Hi, we need our own turbomolecular pump for the surface-analysis chambers we build. Customers complain about traces of oil on their samples, and about pumps that go away for bearing work every year or two. So: no oil or grease anywhere inside, and five years of round-the-clock running between overhauls. Plan on 600 a year, at a build cost under €3,000 without the controller.

It clamps to our ISO-K 100 chamber flange and exhausts through a KF 25 port to the small diaphragm pump we already ship, which can let the backing pressure climb to 10 mbar. I want at least 150 L/s of nitrogen and 1e-7 mbar at the inlet; it will see argon and helium too. Bits of 2 mm and up that fall in from the chamber mustn't reach anything that spins. The inlet flange gets baked to 90 °C while the pump runs. Some machines have the pump upright, others on its side, and it should stand on a bench by itself. The bay gives 280 mm of height and 180 x 210 mm of floor for the pump with its ports, before hoses and plugs. One person lifts it in, so 10 kg at most.

The rack supplies 48 V, with up to 200 W for the drive, cooling water at 25 °C, 100 L/h and up to 6 bar on two G 1/8 fittings, and dry nitrogen on G 1/8. The controller stays in the rack on one cable with our standard plug: MIL-DTL-26482 shell 22, 32 contacts, 5 A each. If the power fails at full speed, the pump must run down unharmed. If the rotor ever breaks up, nothing may leave the housing.

---

## Moving the gas

1. **Rotor size and speed.** The ISO-K 100 opening is 102 mm, so the blade tips run at 102 mm too. The first blades cover 62 cm² between 50 and 102 mm. That area admits 62 x 11.8 = 730 L/s of nitrogen, so 150 L/s means passing on about one molecule in five. At 48,000 rpm the tips move at π x 0.102 x 800 = 256 m/s, over half the speed of the molecules. The first bending frequency is estimated at 1,150 Hz against 800 Hz running; at 60,000 rpm (1,000 Hz) the margin would drop from 44% to 15%.

2. **Seven bladed rows.** Two rows at 35° take gas in, three at 30° follow, and two at 20° hold the compression that helium needs. Blades and vanes keep 0.8 to 1.2 mm apart axially.

3. **A folded drag stage for 10 mbar.** Blades work poorly at that pressure, so a smooth 94 mm drum drags the gas down grooves outside it and up grooves inside it. Laid end to end, the inner pass would add 57 mm to a 252 mm pump and miss the 280 mm limit. The motor and the lower radial bearing stand inside the drum. Running gaps are 0.5 mm outside and 0.3 mm inside when cold, because the drum grows outward.

4. **Separate rotor discs.** A one-piece rotor avoids shrink fits, but one spoiled blade out of 168 scraps it all. Single discs are milled in the open and shrunk onto the drum's 40 mm hub, 0.07 mm tight. Discs and drum are 7075, bought in temper T7351. The drum wall sees about 2,810 x 236² = 157 MPa.

5. **Pressed stators.** The cost aim decides this: vanes are cut and twisted out of 0.5 mm sheet instead of milled. Each stator is two halves, since it must slide in between discs already on the hub.

## Holding a rotor that nothing may touch

6. **Magnetic bearings.** Ball bearings cost less but need lubricant to run for years, which the brief rules out.

7. **Permanent magnets at the top.** Three rings on the rotor repel three fixed ones across 0.5 mm. A second set of radial electromagnets would need eight more coil wires; 31 of the 32 contacts are already used. The rings also save coils, sensors and money.

8. **Electromagnets below.** Four poles with a 0.3 mm gap centre the shaft, guided by four eddy-current coils. Two pot magnets hold a 44 mm thrust disc with 0.4 mm on each side. The permanent rings are unstable along the axis, so their carrier screws up and down by 0.75 mm to find the balance point.

9. **Landing without power.** Two dry ceramic-ball bearings have 0.15 mm radial play, half the magnetic gap. Shoulders 0.15 mm from the lower one stop the rotor axially before the disc can reach a pole. The landing journals are hardened 420 steel.

## A hot flange above a cold base

10. **Steel neck, aluminium body.** The 304 neck is 5 mm thick, then about 3.3 mm. Its two lengths in series pass 0.57 W/K, or 37 W with 65 K across them. Aluminium would pass about ten times that. The middle housing is 6061, because steel there would add some 2.5 kg and break the 10 kg limit.

11. **Water in the base.** Four crossing 6 mm drillings carry it round the wiring bay, behind a 3 mm wall. With 150 W from the drive and 37 W from the flange, 100 L/h warms by 1.6 K.

12. **Nitrogen through the motor.** It enters the wiring bay, rises through the motor's gap and joins the process gas where the drag stage ends, keeping moisture and process gas off the windings. Cast resin closes the wire duct, which would otherwise bypass the motor.

13. **Rotor break-up.** Round all but the lowest millimetre of the drum, a fragment meets at least 4.8 mm of drag stator and 7 mm of housing. The top disc has only 2 to 3 mm of spacer and 3.3 mm of steel round it; whether that holds must be calculated. Two 6 mm dowels per joint take the twist: an estimated 1,000 Nm at 65 mm radius puts 7.7 kN on each, 272 MPa in shear. 304 pins yield below that, and shear off not far above it, so the dowels are hardened 420 steel, which bears over twice that load.

## Making 600 a year

Bar and sheet need no casting tools at this volume.

- Housings, base, spacers, drag stator and column: turned, then drilled and milled where they need it. Bearing and seal seats are cut in one chucking where possible.
- Drag grooves: chased on the lathe in two depths, so they step instead of tapering.
- Rotor discs: turned, then five-axis milled, with room between blades for the cutter.
- Stator halves: laser-cut and pressed, with narrow webs that twist.
- Shaft and thrust disc: turned, hardened, ground and balanced.
- Motor and radial cores: stacked laminations; coils wound and impregnated.
- Feet and caps: moulded, with draft.
- Bought: magnets, backup bearings, FKM O-rings, wave spring, inlet screen, receptacle, plugs, screws.

## Putting it together from both ends

1. Clean the vacuum parts. Shrink shaft, magnets and discs to the drum, add the motor magnet, target and journal, and balance with thrust disc and nut on. Mark those two and remove them.
2. Plug the base's drillings. Build the motor column and screw it on; add the drag stator and lower the rotor in.
3. From below, fit backup bearing, upper pot magnet, thrust disc, nut, gap ring, lower pot magnet and wiring board. Solder and fit the receptacle.
4. Slide in stator halves from both sides, with a spacer over each pair.
5. Lower the middle housing, lay in the wave spring and screw down the upper housing.
6. Screw in the magnet carrier, set it for least axial current and lock it. Fit the screen.
7. Close cover and ports, leak-test, run up, then add feet, label and caps.

## Check against the brief

- No oil or grease: met; the backup bearings are dry.
- Five years between overhauls: to be tested. Nothing touches in normal running, but each landing wears the backup bearings.
- Cost: not costed; parts and labour must be priced against €3,000 before release. The permanent-magnet bearing, pressed stators and absence of casting tools serve it.
- ISO-K 100, KF 25, G 1/8 ports and the 32-contact plug: met.
- 150 L/s: to be tested. The estimate is 180 L/s bare and about 168 through the screen, which is 72% open.
- 10 mbar backing: to be tested; the drag stage is estimated to hold 14.
- 1e-7 mbar, and argon and helium: to be tested.
- 2 mm debris: the 1.4 mm mesh stops it, except for thin slivers that fall in end on. These stay open: the buyer must say whether they count; if so, the mesh must be finer than they are thick, and the pumping speed estimated again.
- 90 °C bake and water cooling: to be tested; heat balance above. Between water at 6 bar and vacuum, the 3 mm wall sees about 0.7 x (6² + 3²) / (6² - 3²) = 1.2 MPa, which is little, but the expander plugs' rating has to be checked.
- Upright or lying: to be tested. Axially, 11 N of rotor weight plus 0.2 mm offset at an estimated 162 N/mm asks for 43 N; a pot magnet gives about 44 N at 1 A. The carrier must be set with care, and as 1 N is too little to rest on estimates, the pot magnets need more turns or a higher steady current.
- Stands on a bench: met, on four rubber feet.
- Size: met, 156 x 184 x 252 mm with caps, in 180 x 210 x 280 mm.
- Mass: met, 9 kg.
- 48 V and 200 W: 150 W at run-up; the motor's voltage, estimated at 39 V peak, is to be tested.
- Power failure and rotor break-up: to be tested at full speed.

Still open: landed and cold, the drum may shift an estimated 0.27 mm, which nearly uses up the 0.3 mm inner gap. Tolerances and bearing wear have to be summed, and the column turned smaller if they close it. Known trade-off: 7075-T6 is stronger but can crack by stress corrosion under lasting shrink tension, so the rotor's bar is bought in temper T7351.

design.py (build123d, millimetres) builds the pieces and their assembly, and ends with product, the parts list, where each made piece names the folder of its shop programs. Its other words: bodies: what moves as one, the first standing still; joins: how the copies of a body hold; joints: a tree, each at 0 in the pose drawn; loose: taken away before the rest moves; order: each copy with the way it comes from, and how far; show: about six seconds of the product at work; in_place: wound, tied or threaded where it sits; yearly: how many are made in a year; spec: the ratings, loads, sizes and flows of such a product; harnesses: wires and cables with their ends, holds and runs, cut to length; tolerances: datums, sizes and fits that matter, by piece. Part 1 of 2:

FILE: design.py
"""Turbomolecular drag pump on magnetic bearings: DN 100 ISO-K in, DN 25 KF out, 48,000 rpm."""
from itertools import accumulate
from math import acos, cos, degrees, radians, sin, sqrt, tan

from build123d import *


# Threads (major diameter, pitch), fits and seals
M3, M4, M5, G18 = (3, 0.5), (4, 0.7), (5, 0.8), (9.73, 0.907)
NUT_THREAD, LOCK_THREAD, CARRIER_THREAD, OUTLET_THREAD = (8, 1), (25, 1), (30, 0.75), (26, 1.5)
CLEAR, SINK_D, HEAD_SEAT = {M3: 3.4, M4: 4.5, M5: 5.5}, 9, (9.5, 5.5)
PLAY, PILOT, BOND, PRESS, SHRINK = 0.05, 0.02, 0.025, 0.02, 0.035  # on the radius
DOWEL_D, DOWEL_L, DOWEL_CLEAR = 6, 16, (6.2, 9)
EDGE, CORNER, DRIVER_SLOT = 0.5, 5.5, (3, 1.5)  # chamfer; radius in milled openings; width and depth
GLAND = {1.5: (2, 1.15), 2: (2.7, 1.55)}  # O-ring cord: width and depth of its groove

# Body
FOOT_R, FOOT_H, FOOT_CIRCLE = 11, 14, 56
BASE_R, BASE_H, COVER_H = 72, 54, 5
BODY_R, MIDDLE_H = 70, 99.5
FIN_ROOT, FIN_GAP, FIN_PITCH = 62, 5, 10
FINS = [first + i * FIN_PITCH for first in (15, 59) for i in range(3)]
UPPER_H, COLLAR_H = 77.5, 17
NECK_R, NECK_H, THROAT_R = 60, 47.5, 58.3
FLANGE_R, FLANGE_H, INLET_R = 65, 12, 51  # ISO-K 100
CLAW_R, CLAW_DEEP, CLAW_RELIEF = (57.5, 62.5), 2, 1.5  # claw groove of ISO-K 100
CIRCLIP_R, CIRCLIP_Z = 1.5, 7  # ISO-K groove for the retaining ring of a collar flange
CAP_WALL, CAP_BEAD = 1.5, 0.1
BORE_R, SPIGOT_H, COLLAR_TAP = 55, 4, 9.5
SKIRT_R, SKIRT_H, SEAL_Z = 59, 8, 3  # spigot of the upper housing
BAY_R, BAY_H = 42, 16  # wiring bay
BASE_Z = FOOT_H + COVER_H
MIDDLE_Z = BASE_Z + BASE_H
UPPER_Z = MIDDLE_Z + MIDDLE_H
TOP_Z = UPPER_Z + UPPER_H
DECK_Z = MIDDLE_Z + SPIGOT_H

# Ports: angles run round z from the outlet, which faces -y; heights count from the underside of their housing
KF_R, KF_RIM, KF_RECESS, KF_TUBE = 20, 3, (13.1, 2.5), 14  # KF 25
OUTLET_BORE, OUTLET_SEAT, OUTLET_L, OUTLET_Z = 21, 69, 21, 31
OUTLET_STUD = 14
FLATS, FLATS_Z, FLATS_W = 26, 4, 6  # for the outlet's spanner
SOCKET_A, SOCKET_R, SOCKET_Z, SOCKET_FLAT = -65, 68.5, 26.5, (50, 42, 5)
SOCKET_PITCH, SOCKET_FLANGE, SOCKET_BOSS = 31.75, 1.6, 33.3  # MIL-DTL-26482 shell 22
SOCKET_GLAND, SOCKET_BORE = 38, 24
PIN_PITCH = 3.5
PURGE_A, PURGE_Z, PLUG_FLATS, SPOT_R = -35, 39, 13, 71.3  # G 1/8
WATER_A, WATER_Z, WATER_D, WATER_SINK = (-35, 95), 9, 6, 11  # G 1/8
CHORD_A, CHORD_R, CHORD_STEP = 23, 48, 74
EXPANDER_D, EXPANDER_SEAT = 8, 13
VENT_R, VENT_Z, VENT_SEAT = 65, 8.5, 15  # G 1/8
PIN_HOLE_A = 46.5
EARTH_A, EARTH_Z = 160, 34
LABEL_A, LABEL_Z = 22, 32
LABEL_W, LABEL_H, LABEL_T, LABEL_CORNER = 80, 32, 0.25, 3

# Pumping stages: the tips run at 256 m/s
RPM, TIP_R, RIM_R, HUB_R, SEAT_R, CUP_R = 48000, 51, 51.7, 24, 9, 20
DISCS = {  # pitch, blade root, blade height, angle, thickness, count
    "inlet": (15, 25, 8, 35, 0.9, 16),
    "middle": (11, 28, 5, 30, 0.9, 24),
    "outlet": (8, 38, 3, 20, 0.8, 32)}
STATORS = {"inlet": (28, 36), "middle": (28, 27), "outlet": (38, 18)}  # vane root, angle
SHEET, VANE_PITCH, WEB, SLIT, HUB_GAP = 0.5, 10, 1, 0.8, 0.7
NOTCH, NOTCH_A = (4, 1), range(45, 360, 90)
STEP_R, STEP_H, NEST_H = 53.8, 2.5, 2  # each spacer nests on the step of the one below
ROWS = ["outlet"] * 2 + ["middle"] * 3 + ["inlet"] * 2
DRAG_H, PLENUM_R, PLENUM_H = 77, 52.5, 8
STARTS, LEAD, GROOVE_W = 8, 80, 6
# The drag grooves get shallower along the gas path: depth, from z, to z. The lathe chases steps, not a taper
OUTER_GROOVES, INNER_GROOVES = ((2.6, 80, 40), (1.8, 40, 1)), ((1.8, 3.5, 30), (1.2, 30, 68))
DRUM_R, DRUM_BORE, DRUM_DEEP, DRUM_WEB, HUB_H = 47, 45.5, 63, 4, 7
OUTER_GAP, INNER_GAP = 0.5, 0.3  # speed and heat widen the drum by about 0.15
EXHAUST_D, BALANCE_TAP = 10, 6
ROW_Z = list(accumulate([DISCS[row][0] for row in ROWS], initial=DECK_Z + DRAG_H))
HUB_Z = ROW_Z[0] - HUB_H

# Passive bearing and screen in the inlet; rings are inner radius, outer radius, height.
# Their poles alternate up each stack, and point the same way in rings that face each other
ROTOR_MAGNET, FIXED_MAGNET, RINGS = (14, 17, 4), (10.5, 13.5, 4), 3
BEARING, STACK_SPRING = (6, 12, 6), (51.5, 54.5, 2)
KEEPER_H, RETAINER_H, CUP_WELL, LOCK_H, LOCK_NUT = 3, 2.5, 4, 6.5, (20, 3)
CARRIER_R, CARRIER_H, CARRIER_SEAT, LOCK_TAP, SETTING = 14, 28, 14, 21.8, 0.75  # the carrier can be set this far each way
SPIDER_R, SPIDER_HUB, SPIDER_H, SPIDER_PILOT, SPIDER_RELIEF = 54.5, 18, 9.5, 4, (15.2, 1.5)
MESH, MESH_WIRE, SCREEN_H, KEY_HOLE = 1.4, 0.25, 4, 2.5
RINGS_H = RINGS * ROTOR_MAGNET[2]
SPIDER_Z = ROW_Z[-1] - 1
SPOKES_Z = ROW_Z[-1] + STACK_SPRING[2]
RINGS_Z = SPIDER_Z - 1 - KEEPER_H - RINGS_H
SCREEN_Z = SPIDER_Z + SPIDER_H

# Active bearings and motor
GAP, LANDING = 0.3, 0.15  # radial magnetic gap; play in the backup bearings
AXIAL_GAP = 0.4  # it also takes in the end play of the lower backup bearing and of its seat
COIL_AMPS, AXIAL_AMPS = 0.8, 1  # they carry the rotor upright or lying; lift-off takes a pulse of up to 4 A
POT_R, POT_BORE, POT_H = 28, 9, 12.5
POT_GROOVE, POT_DEEP, LEAD_SLOT = (12.5, 19.5), 10, 6
THRUST_R, THRUST_H, THRUST_SEAT = 22, 4, 3.995
SHAFT_R, TIP_Z, SHAFT_L, SHAFT_FLATS = 7.5, 41, 202, (10, 5)
JOURNAL_R, JOURNAL_Z, JOURNAL_H, TARGET_H, MAGNET_R, MAGNET_H = 11, 82, 15, 18.5, 10, 24
COLUMN_H, COLUMN_GRIP, COLUMN_FOOT, COLUMN_NECK, CORE_R = 67, 32, 3, (42.5, 10), 30
RADIAL_Z, RADIAL_H, POLE_W = 84.5, 10, 8
COIL_R, COIL_L, COIL_BUILD, COIL_PLAY = 14, 9.5, 4, 0.3
MOTOR_Z, MOTOR_H, MOTOR_BORE = 117.5, 20, 11.5
SLOTS, SLOT_R, TOOTH, END_TURNS = 6, (13, 18), 6, (13, 19, 5)
BEAD_D, BEAD_L = 2.4, 5  # thermistor
SENSOR_Z, BOARD_R, BOARD_T = 108.5, 28.5, 1.6
SENSOR_RING, SENSOR_COIL, SHIELD_T = (11.5, 18, 7), (8, 5.5, 2), 1.5  # a coil's width, height and build
SENSOR_PADS, WIRING_PADS = (-1, -32), (0, -32)
DUCT_W, DUCT_R = 22, (24, 38)  # the wires' way down to the receptacle
BEARING_Z = DECK_Z - BEARING[2]
THRUST_Z = BEARING_Z - POT_H - AXIAL_GAP - THRUST_H
MAGNET_Z = JOURNAL_Z + JOURNAL_H + TARGET_H

UP, DOWN = (Align.CENTER, Align.CENTER, Align.MIN), (Align.CENTER, Align.CENTER, Align.MAX)
CUT, FLIP = Mode.SUBTRACT, Rot(0, 180, 0)


def port(angle, r, z):
    """A place on the side of the pump, its z pointing outward and its y up."""
    return Rot(0, 0, angle) * Pos(0, -r, z) * Rot(90, 0, 0)


def around(r, angles):
    return [Pos(r * sin(radians(a)), -r * cos(radians(a))) for a in angles]


QUARTERS = [SOCKET_A + 45 + 90 * i for i in range(4)]
FEET, POT_SCREWS, BOARD_SCREWS = around(FOOT_CIRCLE, QUARTERS), around(25, QUARTERS), around(33, QUARTERS)
POT_HOLES, BOARD_HOLES = ([Rot(0, 0, -SOCKET_A) * at for at in screws] for screws in (POT_SCREWS, BOARD_SCREWS))
# Both housing joints close metal to metal under screws at 5 Nm; two dowels in each take the torque of a crash
DOWELS = around(65, (70, 245))
COLLAR_SCREWS = around(65, [SOCKET_A + 30 + 60 * i for i in range(6)])
BASE_SCREWS = around(66, (-45, 53, 135, 233))  # between the ports
COVER_SCREWS = around(63, (5, 85, 143, 213, 290))  # between the water drillings
COLUMN_SCREWS = around(35.5, [SOCKET_A + 30 + 120 * i for i in range(3)])
SPOKES = (90, 210, 330)
EXHAUSTS, KEY_HOLES = around(36.5, (-9, 9)), around(17.5, range(0, 360, 90))
# Tapped holes in the drum's hub and in the thrust disc take grub screws as balancing asks; none is drawn
UPPER_BALANCE, LOWER_BALANCE = (around(r, range(30, 360, 60)) for r in (12, sum(POT_GROOVE) / 2))
THERMISTOR = port(SOCKET_A - 17, END_TURNS[1], -END_TURNS[2] / 2)
SOCKET = port(SOCKET_A, SOCKET_R, SOCKET_Z)
SOCKET_SCREWS = [SOCKET * at for at in GridLocations(SOCKET_PITCH, SOCKET_PITCH, 2, 2)]
OUTLET, PURGE, EARTH = port(0, OUTLET_SEAT, OUTLET_Z), port(PURGE_A, SPOT_R, PURGE_Z), port(EARTH_A, SPOT_R, EARTH_Z)
WATER = [port(a, SPOT_R, WATER_Z) for a in WATER_A]
PIN_HOLE, VENT = port(PIN_HOLE_A, BASE_R, WATER_Z), port(SOCKET_A, VENT_R, VENT_Z)
PURGE_RISER = Pos(0, 0, BAY_H) * around(39.5, [PURGE_A])[0] * FLIP
# Four drillings cross each other and lead the water round the back
HALF_CHORD = sqrt(BASE_R**2 - CHORD_R**2)
CHORDS = [port(CHORD_A + degrees(acos(CHORD_R / BASE_R)) + i * CHORD_STEP, CHORD_R, WATER_Z)
          * Rot(0, 90 * side, 0) * Pos(0, 0, HALF_CHORD) for i, side in enumerate((-1, 1, -1, -1))]
CHORD_DEPTHS = (91, 91, 91, 83)
# The base's spot faces and seats, drillings and threads: place, size, depth
BASE_SEATS = [(OUTLET, 34, 0), (OUTLET, OUTLET_THREAD[0] + 2 * GLAND[1.5][0], GLAND[1.5][1]),
              (SOCKET, SOCKET_GLAND, GLAND[1.5][1]), (SOCKET, SOCKET_BOSS + 0.7, 2.5), (SOCKET, SOCKET_BORE, 37), (PURGE, 14, 0), (EARTH, 12, 0),
              *[(at, 16.5, 0) for at in WATER], *[(at, EXPANDER_D, EXPANDER_SEAT) for at in CHORDS]]
BASE_DRILLINGS = [(PURGE, 3, 33), (PURGE_RISER, 3, PURGE_Z - BAY_H + 1), (PIN_HOLE, 7, 5), *[(at, 8, 18) for at in WATER],
                  *[(Pos(0, 0, BASE_H) * at, *DOWEL_CLEAR) for at in DOWELS]]
BASE_TAPS = [([OUTLET], OUTLET_THREAD, OUTLET_STUD + 1), (SOCKET_SCREWS, M3, 7), ([EARTH], M4, 9), *[([at], G18, 8.5) for at in (PURGE, *WATER)],
             ([Pos(0, 0, DECK_Z - BASE_Z) * at for at in COLUMN_SCREWS], M4, 10), ([at * FLIP for at in COVER_SCREWS], M4, 9),
             ([Pos(0, 0, BAY_H) * at * FLIP for at in BOARD_SCREWS], M3, 7.5)]
VANES = [Rot(0, 0, 2.5 + a) for a in range(0, 180, VANE_PITCH)]
SENSOR_NETS = ["+5V", "GND", "HALL", "CARRIER_P", "CARRIER_N", "POS_X", "POS_Y"]
WIRING_NETS = ["+5V", "GND", "CARRIER_P", "CARRIER_N", "TYPE", "POS_Z", "BASE_TEMP"]
PINS = [at for at in GridLocations(PIN_PITCH, PIN_PITCH, 6, 6) if at.position.length < 11]


def turned(*points):
    """Revolves a section of (r, z) points about z; a third number chamfers that corner."""
    with BuildSketch(Plane.XZ) as section:
        Polygon(*[p[:2] for p in points], align=None)
        for r, z, size in [p for p in points if len(p) == 3]:
            chamfer(section.vertices().sort_by_distance((r, z))[0], size)
    revolve(section.sketch, Axis.Z)


def bored(d, depth):
    Cylinder(d / 2, depth, align=DOWN, mode=CUT)


def drilled(d, depth):
    """A blind hole with the point of a 118 degree drill."""
    bored(d, depth)
    add(Solid.make_cone(d / 2, 0, d / 2 / tan(radians(59)), Plane((0, 0, -depth), z_dir=(0, 0, -1))), mode=CUT)


def core_hole(thread, depth):
    """Tap drill, and how deep it goes for a thread of that depth."""
    return round(thread[0] - thread[1], 1), depth + 3 * thread[1]


def tapped(thread, depth):
    bored(thread[0], depth)
    drilled(*core_hole(thread, depth))


def ring(inner, outer, height, edge=0):
    with BuildPart() as part:
        Cylinder(outer, height, align=UP)
        Hole(inner)
        if edge:
            chamfer(part.edges().filter_by(GeomType.CIRCLE), edge)
    return part.part


def window(angle, width, inner, outer):
    """A milled opening that lies across a radius."""
    with BuildSketch() as outline:
        with Locations(around((inner + outer) / 2, [angle])):
            RectangleRounded(width, outer - inner, CORNER, rotation=angle)
    return outline.sketch


DUCT, WELL = (SOCKET_A, DUCT_W, *DUCT_R), (0, 24, 31.5, 50)


def base_body():
    deck, seat = BASE_H + SPIGOT_H, BEARING_Z - BASE_Z
    wide, deep = GLAND[2]
    with BuildPart() as base:
        turned((BAY_R + wide, 0), (BASE_R, 0, 0.3), (BASE_R, BASE_H - 3.7), (BODY_R, BASE_H), (BORE_R - PILOT, BASE_H),
               (BORE_R - PILOT, deck, EDGE), (CORE_R - PILOT, deck), (CORE_R - PILOT, deck + 2.5, EDGE), (10.5, deck + 2.5),
               (10.5, deck + PLAY), (BEARING[1], deck + PLAY), (BEARING[1], seat, EDGE), (POT_R, seat),
               (POT_R, BAY_H, EDGE), (BAY_R, BAY_H), (BAY_R, deep, 0.3), (BAY_R + wide, deep))
    return base.part


def make_base():
    with BuildPart() as base:
        add(base_body())
        extrude(window(*DUCT), DECK_Z, mode=CUT)
        extrude(Pos(0, 0, OUTLET_Z) * window(*WELL), BASE_H, mode=CUT)  # gas well down to the outlet
        with Locations(SOCKET):
            Box(*SOCKET_FLAT, align=UP, mode=CUT)
        for place, d, depth in BASE_SEATS:
            with Locations(place * Pos(0, 0, 5)):
                bored(d, depth + 5)
        for place, d, depth in BASE_DRILLINGS + [(at, WATER_D, depth) for at, depth in zip(CHORDS, CHORD_DEPTHS)]:
            with Locations(place):
                drilled(d, depth)
        with Locations([at * FLIP for at in BASE_SCREWS]):
            CounterBoreHole(CLEAR[M5] / 2, HEAD_SEAT[0] / 2, HEAD_SEAT[1])
        for places, thread, depth in BASE_TAPS:
            with Locations(places):
                tapped(thread, depth)
        with Locations(WATER):
            Cone(0, WATER_SINK / 2, WATER_SINK / 2, align=DOWN, mode=CUT)
        with Locations([Pos(0, 0, BEARING_Z - BASE_Z) * at * FLIP for at in POT_SCREWS]):
            bored(M3[0], 9)
    return base.part


def make_cover():
    with BuildPart() as cover:
        turned((0, 0), (BASE_R, 0, EDGE), (BASE_R, COVER_H, 0.3), (BAY_R - PLAY, COVER_H), (BAY_R - PLAY, COVER_H + 3.5, EDGE), (0, COVER_H + 3.5))
        with Locations([at * FLIP for at in COVER_SCREWS]):
            CounterSinkHole(CLEAR[M4] / 2, SINK_D / 2, counter_sink_angle=90)
        with Locations(FEET):
            Hole(M4[0] / 2)
    return cover.part


def make_middle_housing():
    wide, deep = GLAND[2]
    grooves = [p for z in FINS for p in ((BODY_R, z, 0.3), (FIN_ROOT, z), (FIN_ROOT, z + FIN_GAP), (BODY_R, z + FIN_GAP, 0.3))]
    with BuildPart() as housing:
        turned((BORE_R + wide, 0), (BODY_R, 0, 0.3), *grooves, (BODY_R, MIDDLE_H, 0.3), (SKIRT_R + 0.6, MIDDLE_H),
               (SKIRT_R, MIDDLE_H - 1.5), (SKIRT_R, MIDDLE_H - SKIRT_H - 0.5), (BORE_R, MIDDLE_H - SKIRT_H - 0.5, EDGE),
               (BORE_R, deep, 0.3), (BORE_R + wide, deep))
        with Locations([Pos(0, 0, MIDDLE_H) * at for at in COLLAR_SCREWS]):
            tapped(M5, COLLAR_TAP)
        with Locations([at * FLIP for at in BASE_SCREWS]):
            bored(M5[0], FINS[0])
        with Locations([at * face for at in DOWELS for face in (FLIP, Pos(0, 0, MIDDLE_H))]):
            bored(DOWEL_D, DOWEL_L / 2)
            drilled(DOWEL_D - 0.2, DOWEL_L / 2 + 1)
    return housing.part


def make_upper_housing():
    back, shoulder, seat = UPPER_H - FLANGE_H, SCREEN_Z - UPPER_Z, SPOKES_Z - UPPER_Z
    wide, deep = GLAND[2]
    skirt, root = SKIRT_R - PILOT, SKIRT_R - deep
    with BuildPart() as housing:
        turned((BORE_R, -SKIRT_H, 1), (skirt, -SKIRT_H, EDGE), (skirt, -SEAL_Z - wide), (root, -SEAL_Z - wide),
               (root, -SEAL_Z), (skirt, -SEAL_Z), (skirt, 0),
               (BODY_R, 0, 0.3), (BODY_R, COLLAR_H, 0.3), (NECK_R, COLLAR_H), (NECK_R, NECK_H), (THROAT_R, NECK_H + 3),
               (THROAT_R, back - CLAW_RELIEF), (CLAW_R[0], back - CLAW_RELIEF), (CLAW_R[0], back), (FLANGE_R, back, EDGE),
               (FLANGE_R, UPPER_H, EDGE), (INLET_R, UPPER_H, 0.3), (INLET_R, shoulder), (SPIDER_R, shoulder), (SPIDER_R, seat), (BORE_R, seat - 1))
        with Locations((0, 0, UPPER_H - CIRCLIP_Z)):
            Torus(FLANGE_R, CIRCLIP_R, mode=CUT)
        with BuildSketch(Plane.XY.offset(back)):  # claw groove of ISO-K 100
            Circle(CLAW_R[1])
            Circle(CLAW_R[0], mode=CUT)
        extrude(amount=CLAW_DEEP, mode=CUT)
        with Locations([Pos(0, 0, COLLAR_H) * at for at in COLLAR_SCREWS]):
            bored(CLEAR[M5], COLLAR_H)
        with Locations([at * FLIP for at in DOWELS]):
            drilled(*DOWEL_CLEAR)
        with Locations(VENT):  # G 1/8
            Cylinder(VENT_SEAT / 2, 6, align=UP, mode=CUT)
            bored(G18[0], 12)
    return housing.part


def make_outlet():
    major, bore, back = OUTLET_THREAD[0] / 2, OUTLET_BORE / 2, OUTLET_L - KF_RIM
    with BuildPart() as outlet:
        turned((bore, -OUTLET_STUD), (major, -OUTLET_STUD, 1), (major, -3), (major - 1, -3), (major - 1, -1.2), (major, -1.2), (major, 0), (16.5, 0), (16.5, 3), (KF_TUBE, 3),
               (KF_TUBE, back - (KF_R - KF_TUBE) * tan(radians(15))), (KF_R, back), (KF_R, OUTLET_L, 0.2), (KF_RECESS[0], OUTLET_L, 0.3),
               (KF_RECESS[0], OUTLET_L - KF_RECESS[1]), (bore, OUTLET_L - KF_RECESS[1], 0.3))
        with Locations((0, 0, FLATS_Z)), PolarLocations(FLATS / 2 + 2.5, 2):  # spanner flats
            Box(5, 20, FLATS_W, align=UP, mode=CUT)
    return outlet.part


def make_purge_plug():
    major = G18[0] / 2
    with BuildPart() as plug:
        turned((0, -8), (major, -8, 0.7), (major, -2), (4.1, -2), (4.1, 0), (6.8, 0), (7.6, 0.5), (7.6, 6.3), (6.4, 7), (0, 7))
        with BuildSketch():
            RegularPolygon(PLUG_FLATS / 2, 6, major_radius=False)
        extrude(amount=8, both=True, mode=Mode.INTERSECT)
    return plug.part


def blade_band(kind):
    top = DISCS[kind][0] - 1.3
    return top - DISCS[kind][2], top


def disc_body(kind, rim):
    pitch = DISCS[kind][0]
    low, high = blade_band(kind)
    with BuildPart() as body:
        turned((CUP_R, 0, EDGE), (HUB_R, 0), (HUB_R, low), (rim, low), (rim, high), (HUB_R, high), (HUB_R, pitch), (CUP_R, pitch, EDGE))
    return body.part


def make_rotor_disc(kind):
    """It turns clockwise seen from the inlet; the upper edge of each blade leads."""
    root, height, angle, thick, count = DISCS[kind][1:]
    with BuildPart() as disc:
        with Locations((0, 0, sum(blade_band(kind)) / 2)):
            with PolarLocations((root + TIP_R) / 2, count):
                Box(TIP_R - root + 2, height / sin(radians(angle)), thick, rotation=(-angle, 0, 0))
            Cylinder(TIP_R, height, mode=Mode.INTERSECT)
        add(disc_body(kind, root))
    return disc.part


def vane_outline(root):
    tip, slope = TIP_R - WEB, tan(radians(VANE_PITCH))
    with BuildSketch() as vane:
        Polygon((root, -WEB / 2), (tip, -WEB / 2), *[(r, r * slope - WEB / 2 - SLIT) for r in (tip, root)], align=None)
    return vane.sketch


def make_stator_half(kind, flat=False):
    """Each vane hangs on a narrow web at either end, and is twisted up about them; the rim covers the rotor's tip gap."""
    root, angle, tip = STATORS[kind][0], 0 if flat else STATORS[kind][1], TIP_R - WEB
    with BuildPart() as vane:
        extrude(Rot(angle, 0, 0) * vane_outline(root), SHEET / 2, both=True)
        for level, twisted, side in ((root - WEB, root, -1), (TIP_R - 0.05, tip, 1)):
            for r, turn in ((level, 0), (twisted, angle)):
                with BuildSketch(Plane.YZ.offset(r)):
                    Rectangle(WEB, SHEET, rotation=turn)
            loft(ruled=True)
            with Locations((level + side / 2, 0)):
                Box(1, WEB, SHEET)
    with BuildPart() as half:
        with BuildSketch():
            Circle(STEP_R - 0.1)
            Circle(TIP_R, mode=CUT)
            Circle(root - WEB)
            Circle(HUB_R + HUB_GAP, mode=CUT)
            split(bisect_by=Plane.ZX.offset(0.1))
        extrude(amount=SHEET / 2, both=True)
        with Locations(VANES):
            add(vane.part)
    return half.part


def top_step(outer, top):
    return (outer, top - STEP_H, EDGE), (STEP_R, top - STEP_H), (STEP_R, top, 0.2), (RIM_R, top)


def make_spacer(kind):
    """Its skirt centres it and shuts in the stator halves below; step and notches lead gas from behind the stack back in."""
    height, outer, skirt = DISCS[kind][0] - SHEET, BORE_R - PLAY, STEP_R + PLAY
    with BuildPart() as spacer:
        turned((RIM_R, 0), (skirt, 0), (skirt, -NEST_H, EDGE), (outer, -NEST_H), *top_step(outer, height))
        with Locations((0, 0, NOTCH[1])), PolarLocations(RIM_R + 2, len(NOTCH_A), NOTCH_A[0]):
            Box(8, NOTCH[0], NOTCH[1] + NEST_H, align=DOWN, mode=CUT)
    return spacer.part


def drag_groove(land, side, deep, *ends):
    """Right-handed outside the drum (side 1), left-handed inside it (-1)."""
    low, high = sorted(ends)
    with BuildPart() as groove:
        with BuildLine():
            Helix(LEAD, high - low, land, lefthand=side < 0)
        with BuildSketch(Plane.XZ), Locations((land, GROOVE_W / 2)):
            Rectangle(2 * deep, GROOVE_W)
        sweep(is_frenet=True)
    return Pos(0, 0, low) * Rot(0, 0, side * 360 * low / LEAD) * groove.part


def drag_stator_body():
    land, outer = DRUM_R + OUTER_GAP, BORE_R - 2 * PLAY
    with BuildPart() as body:
        turned((PLENUM_R, 0, 0.3), (outer, 0, 0.3), *top_step(outer, DRAG_H), (RIM_R, DRAG_H - 1.5),
               (land, DRAG_H - 1.5), (land, PLENUM_H), (PLENUM_R, PLENUM_H))
    return body.part


def make_drag_stator():
    """Its grooves carry the gas down outside the clockwise drum; the column's foot centres it."""
    groove = [drag_groove(DRUM_R + OUTER_GAP, 1, *step) for step in OUTER_GROOVES]
    with BuildPart() as stator:
        add(drag_stator_body())
        with PolarLocations(0, STARTS):
            add(groove, mode=CUT)
    return stator.part


def make_drag_drum():
    """Its long hub carries all the discs, and ends in a cup that keeps the ring magnets in compression at full speed."""
    seat, inner, outer = CUP_R + SHRINK, ROTOR_MAGNET[0], ROTOR_MAGNET[1] - SHRINK
    ledge = RINGS_Z - HUB_Z
    floor, top = ledge - CUP_WELL, ledge + RINGS_H + KEEPER_H
    with BuildPart() as drum:
        turned((SEAT_R, 0, 1), (DRUM_BORE, 0, 2), (DRUM_BORE, -DRUM_DEEP, 0.3), (DRUM_R, -DRUM_DEEP, 0.3),
               (DRUM_R, DRUM_WEB, EDGE), (HUB_R, DRUM_WEB, 1), (HUB_R, HUB_H), (seat, HUB_H), (seat, top, 1),
               (outer, top, EDGE), (outer, ledge), (inner, ledge), (inner, floor), (SEAT_R, floor))
        with Locations([Pos(0, 0, floor) * at for at in UPPER_BALANCE]):
            tapped(M3, BALANCE_TAP)
    return drum.part


def make_shaft():
    """Its nose guides the magnet carrier in; the flats hold it while the nut is turned."""
    steps = [(NUT_THREAD[0] / 2, THRUST_Z, 0.7), (3.3, THRUST_Z + 3, 0), (THRUST_SEAT, BEARING_Z - LANDING, 0.3),  # radius, top, chamfer
             (BEARING[0] - LANDING, DECK_Z + LANDING, 0.3), (SHAFT_R + PRESS / 2, JOURNAL_Z + JOURNAL_H, 0.3), (SHAFT_R + PRESS, MAGNET_Z + MAGNET_H, 0)]
    points, low = [(0, 0)], 0
    for r, top, edge in steps:
        points += [(r, low, edge) if edge else (r, low), (r, top - TIP_Z)]
        low = top - TIP_Z
    seat, stub = SEAT_R + PRESS, BEARING[0] - LANDING
    floor, nose = RINGS_Z - CUP_WELL - TIP_Z, RINGS_Z + CARRIER_SEAT - 2 - TIP_Z
    with BuildPart() as shaft:
        turned(*points, (JOURNAL_R, low), (JOURNAL_R, HUB_Z - TIP_Z), (seat, HUB_Z - TIP_Z, 0.7), (seat, floor, EDGE), (SHAFT_R, floor, EDGE),
               (SHAFT_R, nose, EDGE), (stub, nose, EDGE), (stub, SHAFT_L, EDGE), (0, SHAFT_L))
        with Locations((0, 0, SHAFT_L)), PolarLocations(SHAFT_FLATS[0] / 2 + 1, 2):
            Box(2, *SHAFT_FLATS, align=DOWN, mode=CUT)
    return shaft.part


def make_keeper_ring():
    return ring(ROTOR_MAGNET[0] + 0.5, ROTOR_MAGNET[1], KEEPER_H, 0.3)


def make_magnet_sleeve():
    """Shrunk on at 300 C, it keeps the motor magnet in compression."""
    return ring(MAGNET_R - 0.015, JOURNAL_R, MAGNET_H, 0.2)


def make_sensor_target():
    return ring(SHAFT_R, JOURNAL_R, TARGET_H, 0.3)


def make_journal(stock=0):
    return ring(SHAFT_R - stock, JOURNAL_R + stock, JOURNAL_H)


def make_thrust_disc():
    top, bore = BEARING_Z - LANDING - THRUST_Z, NUT_THREAD[0] / 2
    with BuildPart() as disc:
        turned((bore, 0, 0.3), (THRUST_R, 0, 0.3), (THRUST_R, THRUST_H, 0.3), (SHAFT_R, THRUST_H, EDGE), (SHAFT_R, top, 0.3), (bore, top, EDGE))
        with Locations(LOWER_BALANCE):
            Hole(M3[0] / 2)
    return disc.part


def pot_body():
    with BuildPart() as body:
        turned((POT_BORE, 0, 0.3), (POT_R - PLAY, 0, 0.3), (POT_R - PLAY, POT_H, EDGE), (POT_BORE, POT_H, 1.5))
    return body.part


def pot_groove():
    with BuildSketch() as groove:
        Circle(POT_GROOVE[1])
        Circle(POT_GROOVE[0], mode=CUT)
    return groove.sketch


def make_pot_core():
    """Its pole face is z = 0; the leads leave through the slot, and the back clears the backup bearing's inner ring."""
    with BuildPart() as pot:
        add(pot_body())
        extrude(pot_groove(), POT_DEEP, mode=CUT)
        with Locations((0, -sum(POT_GROOVE) / 2)):
            Box(LEAD_SLOT, POT_R, POT_DEEP, align=(Align.CENTER, Align.MAX, Align.MIN), mode=CUT)
        with Locations(POT_HOLES):
            Hole(CLEAR[M3] / 2)
    return pot.part


def make_axial_coil():
    return ring(POT_GROOVE[0] + 0.2, POT_GROOVE[1] - 0.2, POT_DEEP - 0.5)


def make_gap_ring():
    with BuildPart() as spacer:
        add(ring(THRUST_R + 0.5, POT_R - PLAY, THRUST_H + 2 * AXIAL_GAP, 0.3))
        with Locations(POT_SCREWS):
            Hole(CLEAR[M3] / 2)
    return spacer.part


def column_body():
    ledge, board, motor = RADIAL_Z + RADIAL_H - DECK_Z, SENSOR_Z - DECK_Z, MOTOR_Z - DECK_Z
    foot, land, cup, floor = PLENUM_R - PILOT, DRUM_BORE - INNER_GAP, SENSOR_RING[1] + BOND, board - SENSOR_RING[2]
    with BuildPart() as body:
        turned((CORE_R, 0, EDGE), (foot, 0, 0.3), (foot, COLUMN_FOOT, EDGE), (COLUMN_NECK[0], COLUMN_FOOT), COLUMN_NECK, (land, COLUMN_NECK[1]),
               (land, COLUMN_H, EDGE), (CORE_R, COLUMN_H, EDGE), (CORE_R, motor), (BOARD_R, motor), (BOARD_R, board), (26, board), (26, board - 1.5),
               (cup, board - 1.5, EDGE), (cup, floor), (JOURNAL_R + 1, floor), (JOURNAL_R + 1, floor - SHIELD_T), (26, floor - SHIELD_T), (26, ledge), (CORE_R, ledge))
    return body.part


def make_column():
    """Its grooves carry the gas up inside the drum, and two holes lead it down to the well. A cup in its bore screens the position coils."""
    groove = [drag_groove(DRUM_BORE - INNER_GAP, -1, *step) for step in INNER_GROOVES]
    with BuildPart() as column:
        add(column_body())
        with PolarLocations(0, STARTS):
            add(groove, mode=CUT)
        extrude(window(*DUCT), COLUMN_H, mode=CUT)
        with Locations(EXHAUSTS):
            Hole(EXHAUST_D / 2)
        with Locations([Pos(0, 0, COLUMN_H) * at for at in COLUMN_SCREWS]):
            CounterBoreHole(CLEAR[M4] / 2, M4[0], COLUMN_H - COLUMN_GRIP)
    return column.part


def make_radial_core(stock=0):
    """Four poles, biased north and south in turn; the coils are slid on from the bore."""
    with BuildPart() as core:
        with BuildSketch():
            Circle(CORE_R - BOND)
            Circle(25.5, mode=CUT)
            with PolarLocations(18, 4, 45):
                Rectangle(18, POLE_W)
            Circle(JOURNAL_R + GAP - stock, mode=CUT)
        extrude(amount=RADIAL_H)
    return core.part


def make_radial_coil():
    """Its eye clears the coated pole, and is bonded to the pole's underside."""
    with BuildPart() as coil:
        with BuildSketch():
            RectangleRounded(POLE_W + 2 * COIL_BUILD, RADIAL_H + 2 * COIL_BUILD, COIL_BUILD)
            Rectangle(POLE_W + 2 * COIL_PLAY, RADIAL_H + 2 * COIL_PLAY, mode=CUT)
        extrude(amount=COIL_L)
    return coil.part


def motor_slots():
    with BuildSketch() as slots:
        Circle(SLOT_R[1])
        Circle(SLOT_R[0], mode=CUT)
        with PolarLocations(SLOT_R[0], SLOTS):
            Rectangle(SLOT_R[1], TOOTH, mode=CUT)
    return slots.sketch


def make_motor_core(stock=0):
    with BuildPart() as core:
        add(ring(MOTOR_BORE - stock, CORE_R - BOND, MOTOR_H))
        extrude(motor_slots(), MOTOR_H, mode=CUT)
        with PolarLocations(MOTOR_BORE + 1, SLOTS, 180 / SLOTS):
            Box(4, 2, MOTOR_H, align=UP, mode=CUT)
    return core.part


def make_motor_winding():
    with BuildPart() as winding:
        extrude(motor_slots(), MOTOR_H)
        ends = ring(*END_TURNS)
        with Locations((0, 0, -END_TURNS[2]), (0, 0, MOTOR_H)):
            add(ends)
        with Locations(THERMISTOR):
            bored(BEAD_D + 2 * BOND, BEAD_L)
    return winding.part


def make_potting():
    """It covers the upper end turns and shuts the duct, so that purge gas goes through the motor's gap."""
    height = DECK_Z + COLUMN_H - EDGE - MOTOR_Z - MOTOR_H
    with BuildPart() as potting:
        add(ring(MOTOR_BORE + 0.5, CORE_R, height))
        extrude(window(*DUCT), height)
        add(ring(*END_TURNS), mode=CUT)
    return potting.part


def make_sensor_coil():
    """An air-cored eddy-current coil, which faces the target."""
    width, height, build = SENSOR_COIL
    with BuildPart() as coil:
        with BuildSketch():
            RectangleRounded(width - 2 * BOND, height, build)
            Rectangle(width - 2 * build, height - 2 * build, mode=CUT)
        extrude(amount=build)
    return coil.part


def make_sensor_ring():
    with BuildPart() as holder:
        add(ring(*SENSOR_RING, 0.3))
        with Locations((0, 0, SENSOR_RING[2])), PolarLocations(SENSOR_RING[0], 4):
            Box(SENSOR_RING[1], *SENSOR_COIL[:2], align=DOWN, mode=CUT)
    return holder.part


def make_sensor_board():
    """The Hall sensor lies on it; its ground planes screen the position coils below from the motor. Its tab reaches into the duct."""
    with BuildPart() as board:
        with BuildSketch() as outline:
            Circle(BOARD_R - 0.2)
            with Locations((SENSOR_PADS[0], -CORE_R)):
                Rectangle(10, 11)
            fillet(outline.vertices().filter_by(lambda v: v.Y < -20), 1.5)
            Circle(JOURNAL_R + 0.6, mode=CUT)
        extrude(amount=BOARD_T)
    return board.part


def make_wiring_board():
    """Axial position coils, base temperature sensor and type resistor."""
    with BuildPart() as board:
        Cylinder(37.5, BOARD_T, align=UP)
        with Locations(BOARD_HOLES):
            Hole(1.6)
    return board.part


def spider_windows():
    with BuildSketch() as windows:
        Circle(INLET_R - 1)
        Circle(SPIDER_HUB, mode=CUT)
        for angle in SPOKES:
            Rectangle(4, BORE_R, rotation=angle, align=(Align.CENTER, Align.MAX), mode=CUT)
        fillet(windows.vertices().filter_by(lambda v: abs(v.Y) > 0.1), CORNER)
    return windows.sketch


def spider_body():
    major, outer, spokes = CARRIER_THREAD[0] / 2, SPIDER_R + SHRINK, SPOKES_Z - SPIDER_Z
    relief, thread = SPIDER_RELIEF[0], SPIDER_PILOT + SPIDER_RELIEF[1]
    with BuildPart() as spider:
        turned((CARRIER_R, 0), (SPIDER_HUB - 1, 0), (SPIDER_HUB - 1, spokes), (outer, spokes, 0.3), (outer, SPIDER_H, EDGE),
               (major, SPIDER_H), (major, thread), (relief, thread), (relief, SPIDER_PILOT), (CARRIER_R, SPIDER_PILOT, 0.3))
    return spider.part


def make_spider():
    with BuildPart() as spider:
        add(spider_body())
        extrude(spider_windows(), SPIDER_H, mode=CUT)
    return spider.part


def make_magnet_carrier():
    """It is turned from the inlet until the passive bearing no longer pushes along the axis, and then locked by its nut."""
    pin, pilot, major = FIXED_MAGNET[0] - PILOT, CARRIER_R - PILOT, CARRIER_THREAD[0] / 2
    bore, seat, lock, thread = SHAFT_R + 0.35, BEARING[1], LOCK_THREAD[0] / 2, SPIDER_Z + SPIDER_PILOT + SETTING - RINGS_Z
    with BuildPart() as carrier:
        turned((bore, -RETAINER_H, EDGE), (pin, -RETAINER_H, 0.3), (pin, RINGS_H), (pilot, RINGS_H, EDGE + SETTING), (pilot, thread), (major, thread, EDGE),
               (major, CARRIER_H, EDGE), (lock, CARRIER_H), (lock, LOCK_TAP), (seat, LOCK_TAP), (seat, CARRIER_SEAT),
               (seat - 1.5, CARRIER_SEAT), (seat - 1.5, CARRIER_SEAT - 0.3), (bore, CARRIER_SEAT - 0.3))
        with Locations((0, 0, CARRIER_H)):
            Box(2 * major + 2, *DRIVER_SLOT, align=DOWN, mode=CUT)
    return carrier.part


def make_retaining_ring():
    bore, outer = FIXED_MAGNET[0] - PILOT - PRESS, FIXED_MAGNET[1] - 0.5
    with BuildPart() as retainer:
        turned((bore, 0), (outer, 0), (outer, RETAINER_H, 0.2), (bore, RETAINER_H, 0.3))
    return retainer.part


def make_lock_nut():
    with BuildPart() as nut:
        turned((CARRIER_THREAD[0] / 2, 0), (LOCK_NUT[0], 0, 0.3), (*LOCK_NUT, 0.3), (CARRIER_THREAD[0] / 2, LOCK_NUT[1]))
        with Locations(KEY_HOLES):
            Hole(KEY_HOLE / 2)
    return nut.part


def make_lock_ring():
    major, nose, bore = LOCK_THREAD[0] / 2, BEARING[1] - 0.2, BEARING[1] - 1.75
    with BuildPart() as lock:
        turned((bore, 0), (nose, 0), (nose, 1.8), (major, 2.5), (major, LOCK_H, 0.6), (bore, LOCK_H))
        with Locations((0, 0, LOCK_H)):
            Box(2 * major + 2, *DRIVER_SLOT, align=DOWN, mode=CUT)
    return lock.part


def make_inlet_cap():
    """A bead snaps under the flange's edge."""
    outer = FLANGE_R + CAP_WALL
    with BuildPart() as cap:
        turned((0, 0), (FLANGE_R, 0), (FLANGE_R + 0.1, -FLANGE_H + 0.4), (FLANGE_R - 0.4, -FLANGE_H - 0.3), (FLANGE_R + 0.3, -FLANGE_H - 1),
               (outer + 0.2, -FLANGE_H - 1), (outer, CAP_WALL), (0, CAP_WALL))
        inside, outside = cap.edges().filter_by(GeomType.CIRCLE).sort_by(Axis.Z)[-2:]
        fillet(inside, 0.7)
        fillet(outside, 2)
    return cap.part


def make_outlet_cap():
    """A shallow cone with a hollow pull tip; a bead snaps behind the flange."""
    outer = KF_R + CAP_WALL
    with BuildPart() as cap:
        with BuildSketch(Plane.XZ) as section:
            with BuildLine():
                Polyline((2.7, 17), (3.2, 5), (KF_R, 1.5), (KF_R + 0.05, -KF_RIM), (KF_R - CAP_BEAD, -KF_RIM - 0.8), (KF_R + 0.4, -6),
                         (outer + 0.3, -6), (outer + 0.1, 2.7), (4.7, 6.2), (4.2, 17))
                RadiusArc((4.2, 17), (0, 21.2), -4.2)
                Line((0, 21.2), (0, 19.7))
                RadiusArc((0, 19.7), (2.7, 17), 2.7)
            make_face()
            for corner, radius in (((outer, 2.7), 3.5), ((KF_R, 1.5), 2), ((4.7, 6.2), 2), ((3.2, 5), 3.5)):
                fillet(section.vertices().sort_by_distance(corner)[0], radius)
        revolve(axis=Axis.Z)
    return cap.part


def make_foot():
    """Moulded over the head of its stud."""
    stud = hex_bolt()
    with BuildPart() as foot:
        turned((0, 3), (5, 3), (6, 0), (FOOT_R - 0.3, 0, 1), (FOOT_R, FOOT_H), (0, FOOT_H))
        add(STUD * stud, mode=CUT)
    return foot.part


def make_label():
    with BuildPart() as label:
        with BuildSketch(Plane.XZ), Locations((BASE_R + LABEL_T / 2, 0)):
            Rectangle(LABEL_T, LABEL_H)
        revolve(axis=Axis.Z, revolution_arc=degrees(LABEL_W / BASE_R))
        fillet(label.edges().filter_by(lambda e: e.length < 2 * LABEL_T), LABEL_CORNER)
    return label.part


# Bought parts
STUD = Pos(0, 0, FOOT_H - 3.6) * FLIP


def hexagon(flats, z, height, mode=Mode.ADD):
    with BuildSketch(Plane.XY.offset(z)) as outline:
        RegularPolygon(flats / 2, 6, major_radius=False)
    extrude(outline.sketch, height, mode=mode)


def cap_screw(d, length):
    head, high, key = {3: (5.5, 3, 2.5), 4: (7, 4, 3), 5: (8.5, 5, 4), G18[0]: (14, 3, 5)}[d]
    with BuildPart() as screw:
        turned((0, -length), (d / 2, -length, 0.12 * d), (d / 2, 0), (head / 2, 0), (head / 2, high, 0.1 * high), (0, high))
        hexagon(key, high, -0.55 * d, CUT)
    return screw.part


def countersunk_screw():
    with BuildPart() as screw:
        turned((0, -12), (2, -12, 0.4), (2, -2.48), (4.48, 0), (0, 0))
        hexagon(2.5, 0, -1.8, CUT)
    return screw.part


def hex_bolt():
    with BuildPart() as bolt:
        Cylinder(M4[0] / 2, 8, align=DOWN)
        hexagon(7, 0, 2.8)
    return bolt.part


def shaft_nut():
    with BuildPart() as nut:
        hexagon(13, 0, 6.8)
        Hole(NUT_THREAD[0] / 2)
    return nut.part


def expander():
    """As set: the ball has spread the sleeve into the bore."""
    with BuildPart() as plug:
        Cylinder(EXPANDER_D / 2 + 0.04, 8.5, align=UP)
        with Locations((0, 0, 8.5)):
            bored(6.4, 2.5)
        with Locations((0, 0, 5.2)):
            Sphere(3.2)
    return plug.part


def o_ring(bore, cord):
    return Torus((bore + cord) / 2, cord / 2)


def dowel():
    with BuildPart() as pin:
        Cylinder(DOWEL_D / 2, DOWEL_L, align=UP)
        chamfer(pin.edges().filter_by(GeomType.CIRCLE), 0.6)
    return pin.part


def splinter_screen():
    # Its rim is sprung in the inlet, under the centring ring. The woven wires are drawn straight, in two layers
    pitch, rim = MESH + MESH_WIRE, INLET_R + 2 * PRESS
    with BuildPart() as screen:
        turned((rim - 0.6, 0), (rim, 0, 0.3), (rim, SCREEN_H), (rim - 2, SCREEN_H), (rim - 2, SCREEN_H - 0.8), (rim - 0.6, SCREEN_H - 0.8))
        for angle, below in ((0, 0.1), (90, 0.4)):
            with BuildSketch(Plane.XY.offset(SCREEN_H - below).rotated((0, 0, angle))):
                with GridLocations(pitch, 0, int(2 * (rim - 2) / pitch), 1):
                    Rectangle(MESH_WIRE, 2 * rim)
                Circle(rim - 1, mode=Mode.INTERSECT)
            extrude(amount=-MESH_WIRE)
    return screen.part


def receptacle():
    with BuildPart() as socket:
        with BuildSketch():
            RectangleRounded(40, 40, 3)
            with GridLocations(SOCKET_PITCH, SOCKET_PITCH, 2, 2):
                Circle(1.6, mode=CUT)
        extrude(amount=SOCKET_FLANGE)
        turned((0, -2), (SOCKET_BOSS / 2, -2), (SOCKET_BOSS / 2, 0), (17.4, 0), (17.4, 16, 0.3), (16, 16), (16, 4), (0, 4))
        with Locations([Pos(0, 0, 4) * at for at in PINS]):
            Cylinder(0.5, 7, align=UP)
        with Locations([port(a, 17, 12.5) for a in (75, 195, 315)]):  # bayonet pins
            Cylinder(1.2, 1.7, align=UP)
    return socket.part


def rows(kind, lift=0):
    return [Pos(0, 0, z + lift) for z, row in zip(ROW_Z, ROWS) if row == kind]

ON_BASE, ON_UPPER, TO_DUCT = Pos(0, 0, BASE_Z), Pos(0, 0, UPPER_Z), Rot(0, 0, SOCKET_A)
POTS = [Pos(0, 0, BEARING_Z - POT_H) * TO_DUCT, Pos(0, 0, THRUST_Z - AXIAL_GAP) * TO_DUCT * FLIP]
HALVES = [Rot(), Rot(0, 0, 180)]
POLES = [port(a, COIL_R, RADIAL_Z + RADIAL_H / 2 + COIL_PLAY) for a in QUARTERS]
IN_WINDING = Pos(0, 0, MOTOR_Z) * THERMISTOR

if __name__ == "__main__":
    disc, stator, spacer = ({kind: make(kind) for kind in DISCS} for make in (make_rotor_disc, make_stator_half, make_spacer))
    foot, pot, axial_coil, radial_coil = make_foot(), make_pot_core(), make_axial_coil(), make_radial_coil()
    m3x8, m3_washer, sealing_ring = cap_screw(3, 8), ring(1.6, 3.5, 0.5), ring(5, 6.75, 1)
    assembly = Compound(children=[
        ON_BASE * make_base(),  # Base-1
        Pos(0, 0, FOOT_H) * make_cover(),  # Bottom cover-1
        Pos(0, 0, MIDDLE_Z) * make_middle_housing(),  # Middle housing-1
        ON_UPPER * make_upper_housing(),  # Upper housing-1
        ON_BASE * OUTLET * make_outlet(),  # Outlet stub-1
        ON_BASE * PURGE * Pos(0, 0, 1) * Rot(0, 0, 45) * make_purge_plug(),  # Purge plug-1
        Pos(0, 0, TOP_Z) * make_inlet_cap(),  # Inlet cap-1
        ON_BASE * OUTLET * Pos(0, 0, OUTLET_L) * make_outlet_cap(),  # Outlet cap-1
        Pos(0, 0, BASE_Z + LABEL_Z) * Rot(0, 0, LABEL_A - 90) * make_label(),  # Rating label-1
        *[at * foot for at in FEET],  # Foot
        *[at * STUD * hex_bolt() for at in FEET],  # Foot stud
        Pos(0, 0, TIP_Z) * make_shaft(),  # Shaft-1
        *[at * disc["outlet"] for at in rows("outlet")],  # Outlet rotor disc
        *[at * disc["middle"] for at in rows("middle")],  # Middle rotor disc
        *[at * disc["inlet"] for at in rows("inlet")],  # Inlet rotor disc
        *[at * side * stator["outlet"] for at in rows("outlet", SHEET / 2) for side in HALVES],  # Outlet stator half
        *[at * side * stator["middle"] for at in rows("middle", SHEET / 2) for side in HALVES],  # Middle stator half
        *[at * side * stator["inlet"] for at in rows("inlet", SHEET / 2) for side in HALVES],  # Inlet stator half
        *[at * spacer["outlet"] for at in rows("outlet", SHEET)],  # Outlet spacer
        *[at * spacer["middle"] for at in rows("middle", SHEET)],  # Middle spacer
        *[at * spacer["inlet"] for at in rows("inlet", SHEET)],  # Inlet spacer
        Pos(0, 0, DECK_Z) * make_drag_stator(),  # Drag stator-1
        Pos(0, 0, HUB_Z) * make_drag_drum(),  # Drag drum-1
        Pos(0, 0, RINGS_Z + RINGS_H) * make_keeper_ring(),  # Keeper ring-1
        *[Pos(0, 0, RINGS_Z + i * ROTOR_MAGNET[2]) * ring(*ROTOR_MAGNET, 0.3) for i in range(RINGS)],  # Rotor ring magnet
        *[Pos(0, 0, RINGS_Z + i * FIXED_MAGNET[2]) * ring(*FIXED_MAGNET, 0.3) for i in range(RINGS)],  # Fixed ring magnet
        Pos(0, 0, SPIDER_Z) * make_spider(),  # Spider-1
        Pos(0, 0, RINGS_Z) * make_magnet_carrier(),  # Magnet carrier-1
        Pos(0, 0, RINGS_Z - RETAINER_H) * make_retaining_ring(),  # Retaining ring-1
        Pos(0, 0, RINGS_Z + CARRIER_SEAT) * ring(*BEARING, 0.3),  # Upper backup bearing-1
        Pos(0, 0, RINGS_Z + CARRIER_SEAT + BEARING[2]) * make_lock_ring(),  # Lock ring-1
        Pos(0, 0, SCREEN_Z) * make_lock_nut(),  # Lock nut-1
        Pos(0, 0, ROW_Z[-1]) * ring(*STACK_SPRING),  # Stack wave spring-1
        Pos(0, 0, SCREEN_Z) * splinter_screen(),  # Inlet screen-1
        Pos(0, 0, MAGNET_Z) * ring(SHAFT_R + 0.05, MAGNET_R, MAGNET_H, 0.3),  # Motor magnet-1
        Pos(0, 0, MAGNET_Z) * make_magnet_sleeve(),  # Magnet sleeve-1
        Pos(0, 0, JOURNAL_Z + JOURNAL_H) * make_sensor_target(),  # Sensor target-1
        Pos(0, 0, JOURNAL_Z) * make_journal(),  # Journal stack-1
        Pos(0, 0, THRUST_Z) * make_thrust_disc(),  # Thrust disc-1
        Pos(0, 0, THRUST_Z) * FLIP * shaft_nut(),  # Shaft nut, thread lock-1
        Pos(0, 0, DECK_Z) * make_column(),  # Motor column-1
        Pos(0, 0, MOTOR_Z) * make_motor_core(),  # Motor core-1
        Pos(0, 0, MOTOR_Z) * make_motor_winding(),  # Motor winding-1
        Pos(0, 0, MOTOR_Z + MOTOR_H) * make_potting(),  # Potting-1
        Pos(0, 0, SENSOR_Z) * TO_DUCT * make_sensor_board(),  # Sensor board-1
        IN_WINDING * Cylinder(BEAD_D / 2, BEAD_L, align=DOWN),  # Motor thermistor-1
        Pos(0, 0, SENSOR_Z - SENSOR_RING[2]) * Rot(0, 0, QUARTERS[0]) * make_sensor_ring(),  # Sensor ring-1
        *[port(a, SENSOR_RING[0], SENSOR_Z - SENSOR_COIL[1] / 2) * make_sensor_coil() for a in QUARTERS],  # Sensor coil
        Pos(0, 0, RADIAL_Z) * TO_DUCT * make_radial_core(),  # Radial core-1
        *[at * radial_coil for at in POLES],  # Radial coil
        Pos(0, 0, BEARING_Z) * ring(*BEARING, 0.3),  # Lower backup bearing-1
        *[at * pot for at in POTS],  # Pot core
        *[at * Pos(0, 0, 0.5) * axial_coil for at in POTS],  # Axial coil
        Pos(0, 0, THRUST_Z - AXIAL_GAP) * make_gap_ring(),  # Gap ring-1
        Pos(0, 0, BASE_Z + BAY_H - BOARD_T) * TO_DUCT * make_wiring_board(),  # Wiring board-1
        ON_BASE * SOCKET * receptacle(),  # Receptacle-1
        Pos(0, 0, UPPER_Z - SEAL_Z - GLAND[2][0] / 2) * o_ring(114, 2),  # Upper seal-1
        Pos(0, 0, MIDDLE_Z + GLAND[2][1] / 2) * o_ring(110, 2),  # Base seal-1
        Pos(0, 0, BASE_Z + GLAND[2][1] / 2) * o_ring(84, 2),  # Cover seal-1
        ON_BASE * OUTLET * Pos(0, 0, -GLAND[1.5][1] / 2) * o_ring(26, 1.5),  # Outlet seal-1
        ON_BASE * SOCKET * Pos(0, 0, -GLAND[1.5][1] / 2) * o_ring(34, 1.5),  # Receptacle seal-1
        *[at * sealing_ring for at in (ON_BASE * PURGE, ON_UPPER * VENT)],  # Sealing ring
        ON_UPPER * VENT * Pos(0, 0, 1) * cap_screw(G18[0], 8),  # Vent plug-1
        *[ON_BASE * at * Pos(0, 0, -EXPANDER_SEAT) * expander() for at in CHORDS],  # Expander plug
        *[Pos(0, 0, UPPER_Z + COLLAR_H) * at * cap_screw(5, 25) for at in COLLAR_SCREWS],  # Collar screw, thread lock
        *[Pos(0, 0, BASE_Z + HEAD_SEAT[1]) * at * FLIP * cap_screw(5, 60) for at in BASE_SCREWS],  # Base screw
        *[Pos(0, 0, FOOT_H + 0.02) * at * FLIP * countersunk_screw() for at in COVER_SCREWS],  # Cover screw
        *[Pos(0, 0, DECK_Z + COLUMN_GRIP) * at * cap_screw(4, 40) for at in COLUMN_SCREWS],  # Column screw
        *[Pos(0, 0, THRUST_Z - AXIAL_GAP - POT_H) * at * FLIP * cap_screw(3, 35) for at in POT_SCREWS],  # Pot screw
        *[Pos(0, 0, BASE_Z + BAY_H - BOARD_T) * at * FLIP * m3x8 for at in BOARD_SCREWS],  # Board screw
        *[Pos(0, 0, z - DOWEL_L / 2) * at * dowel() for z in (MIDDLE_Z, UPPER_Z) for at in DOWELS],  # Dowel
        *[ON_BASE * at * Pos(0, 0, SOCKET_FLANGE + 0.5) * m3x8 for at in SOCKET_SCREWS],  # Receptacle screw
        *[ON_BASE * at * Pos(0, 0, SOCKET_FLANGE) * m3_washer for at in SOCKET_SCREWS],  # Receptacle washer
        ON_BASE * EARTH * ring(2.15, 4.5, 0.8),  # Earth washer-1
        ON_BASE * EARTH * Pos(0, 0, 0.8) * cap_screw(4, 8),  # Earth screw-1
    ])


def made(material, finish, *names, **more):
    return {name: {"folder": name.lower().replace(" ", "_"), "material": material, "finish": finish, **more} for name in names}


def copies(name, count):
    return [f"{name}-{i + 1}" for i in range(count)]


def point(place, x=0, y=0, z=0):
    return [round(v, 3) for v in (place * Pos(x, y, z)).position]


def way(place, x=0, y=0, z=1):
    return [round(v, 6) for v in (place * Pos(x, y, z)).position - place.position]


def thread(male, size, start, end, place=Pos()):
    return {"male": male, "d": size[0], "pitch": size[1], "from": point(place, z=start), "to": point(place, z=end)}


def put(names, source=(0, 0, 1), travel=200):
    return {"put": [names] if isinstance(names, str) else names, "from": list(source), "travel": travel}


def group(name, first, *steps):
    return {"group": name, "steps": [{"put": [first]}, *steps]}


BELOW = (0, 0, -1)
ROTOR_DISCS = [name for kind in reversed(DISCS) for name in copies(f"{kind.title()} rotor disc", ROWS.count(kind))]
IN_CUP = [*copies("Rotor ring magnet", RINGS), "Keeper ring-1"]
RADIAL_COILS, SENSOR_COILS = copies("Radial coil", 4), copies("Sensor coil", 4)
STACK = []  # each stator half slides in just above its seat; then the spacer drops over the rotor
for i, row in enumerate(ROWS):
    n = ROWS[:i + 1].count(row)
    STACK += [{"put": [f"{row.title()} stator half-{2 * n - k}"], "path": [[0, 0, 0.6], [0, y, 0]]} for k, y in ((1, 80), (0, -80))]
    STACK.append(put(f"{row.title()} spacer-{n}"))


def cups(*pins):
    """Solder cups on the back of the receptacle."""
    at = [point(ON_BASE * SOCKET * pin, z=-2) for pin in pins]
    return {"on": "Receptacle-1", "by": "solder", "at": [sum(v) / len(at) for v in zip(*at)], "out": way(SOCKET, z=-1),
            "pins": {str(i): p for i, p in enumerate(at, 1)}}


def leads(name, place):
    return {"on": name, "by": "lead", "at": point(place), "out": way(place), "row": way(place, 1, 0, 0), "pitch": 1.5}


def pads(board, ref):
    return {"board": board, "ref": ref, "after": board}


def duct(x, r, z):
    return point(TO_DUCT, x, -r, z)
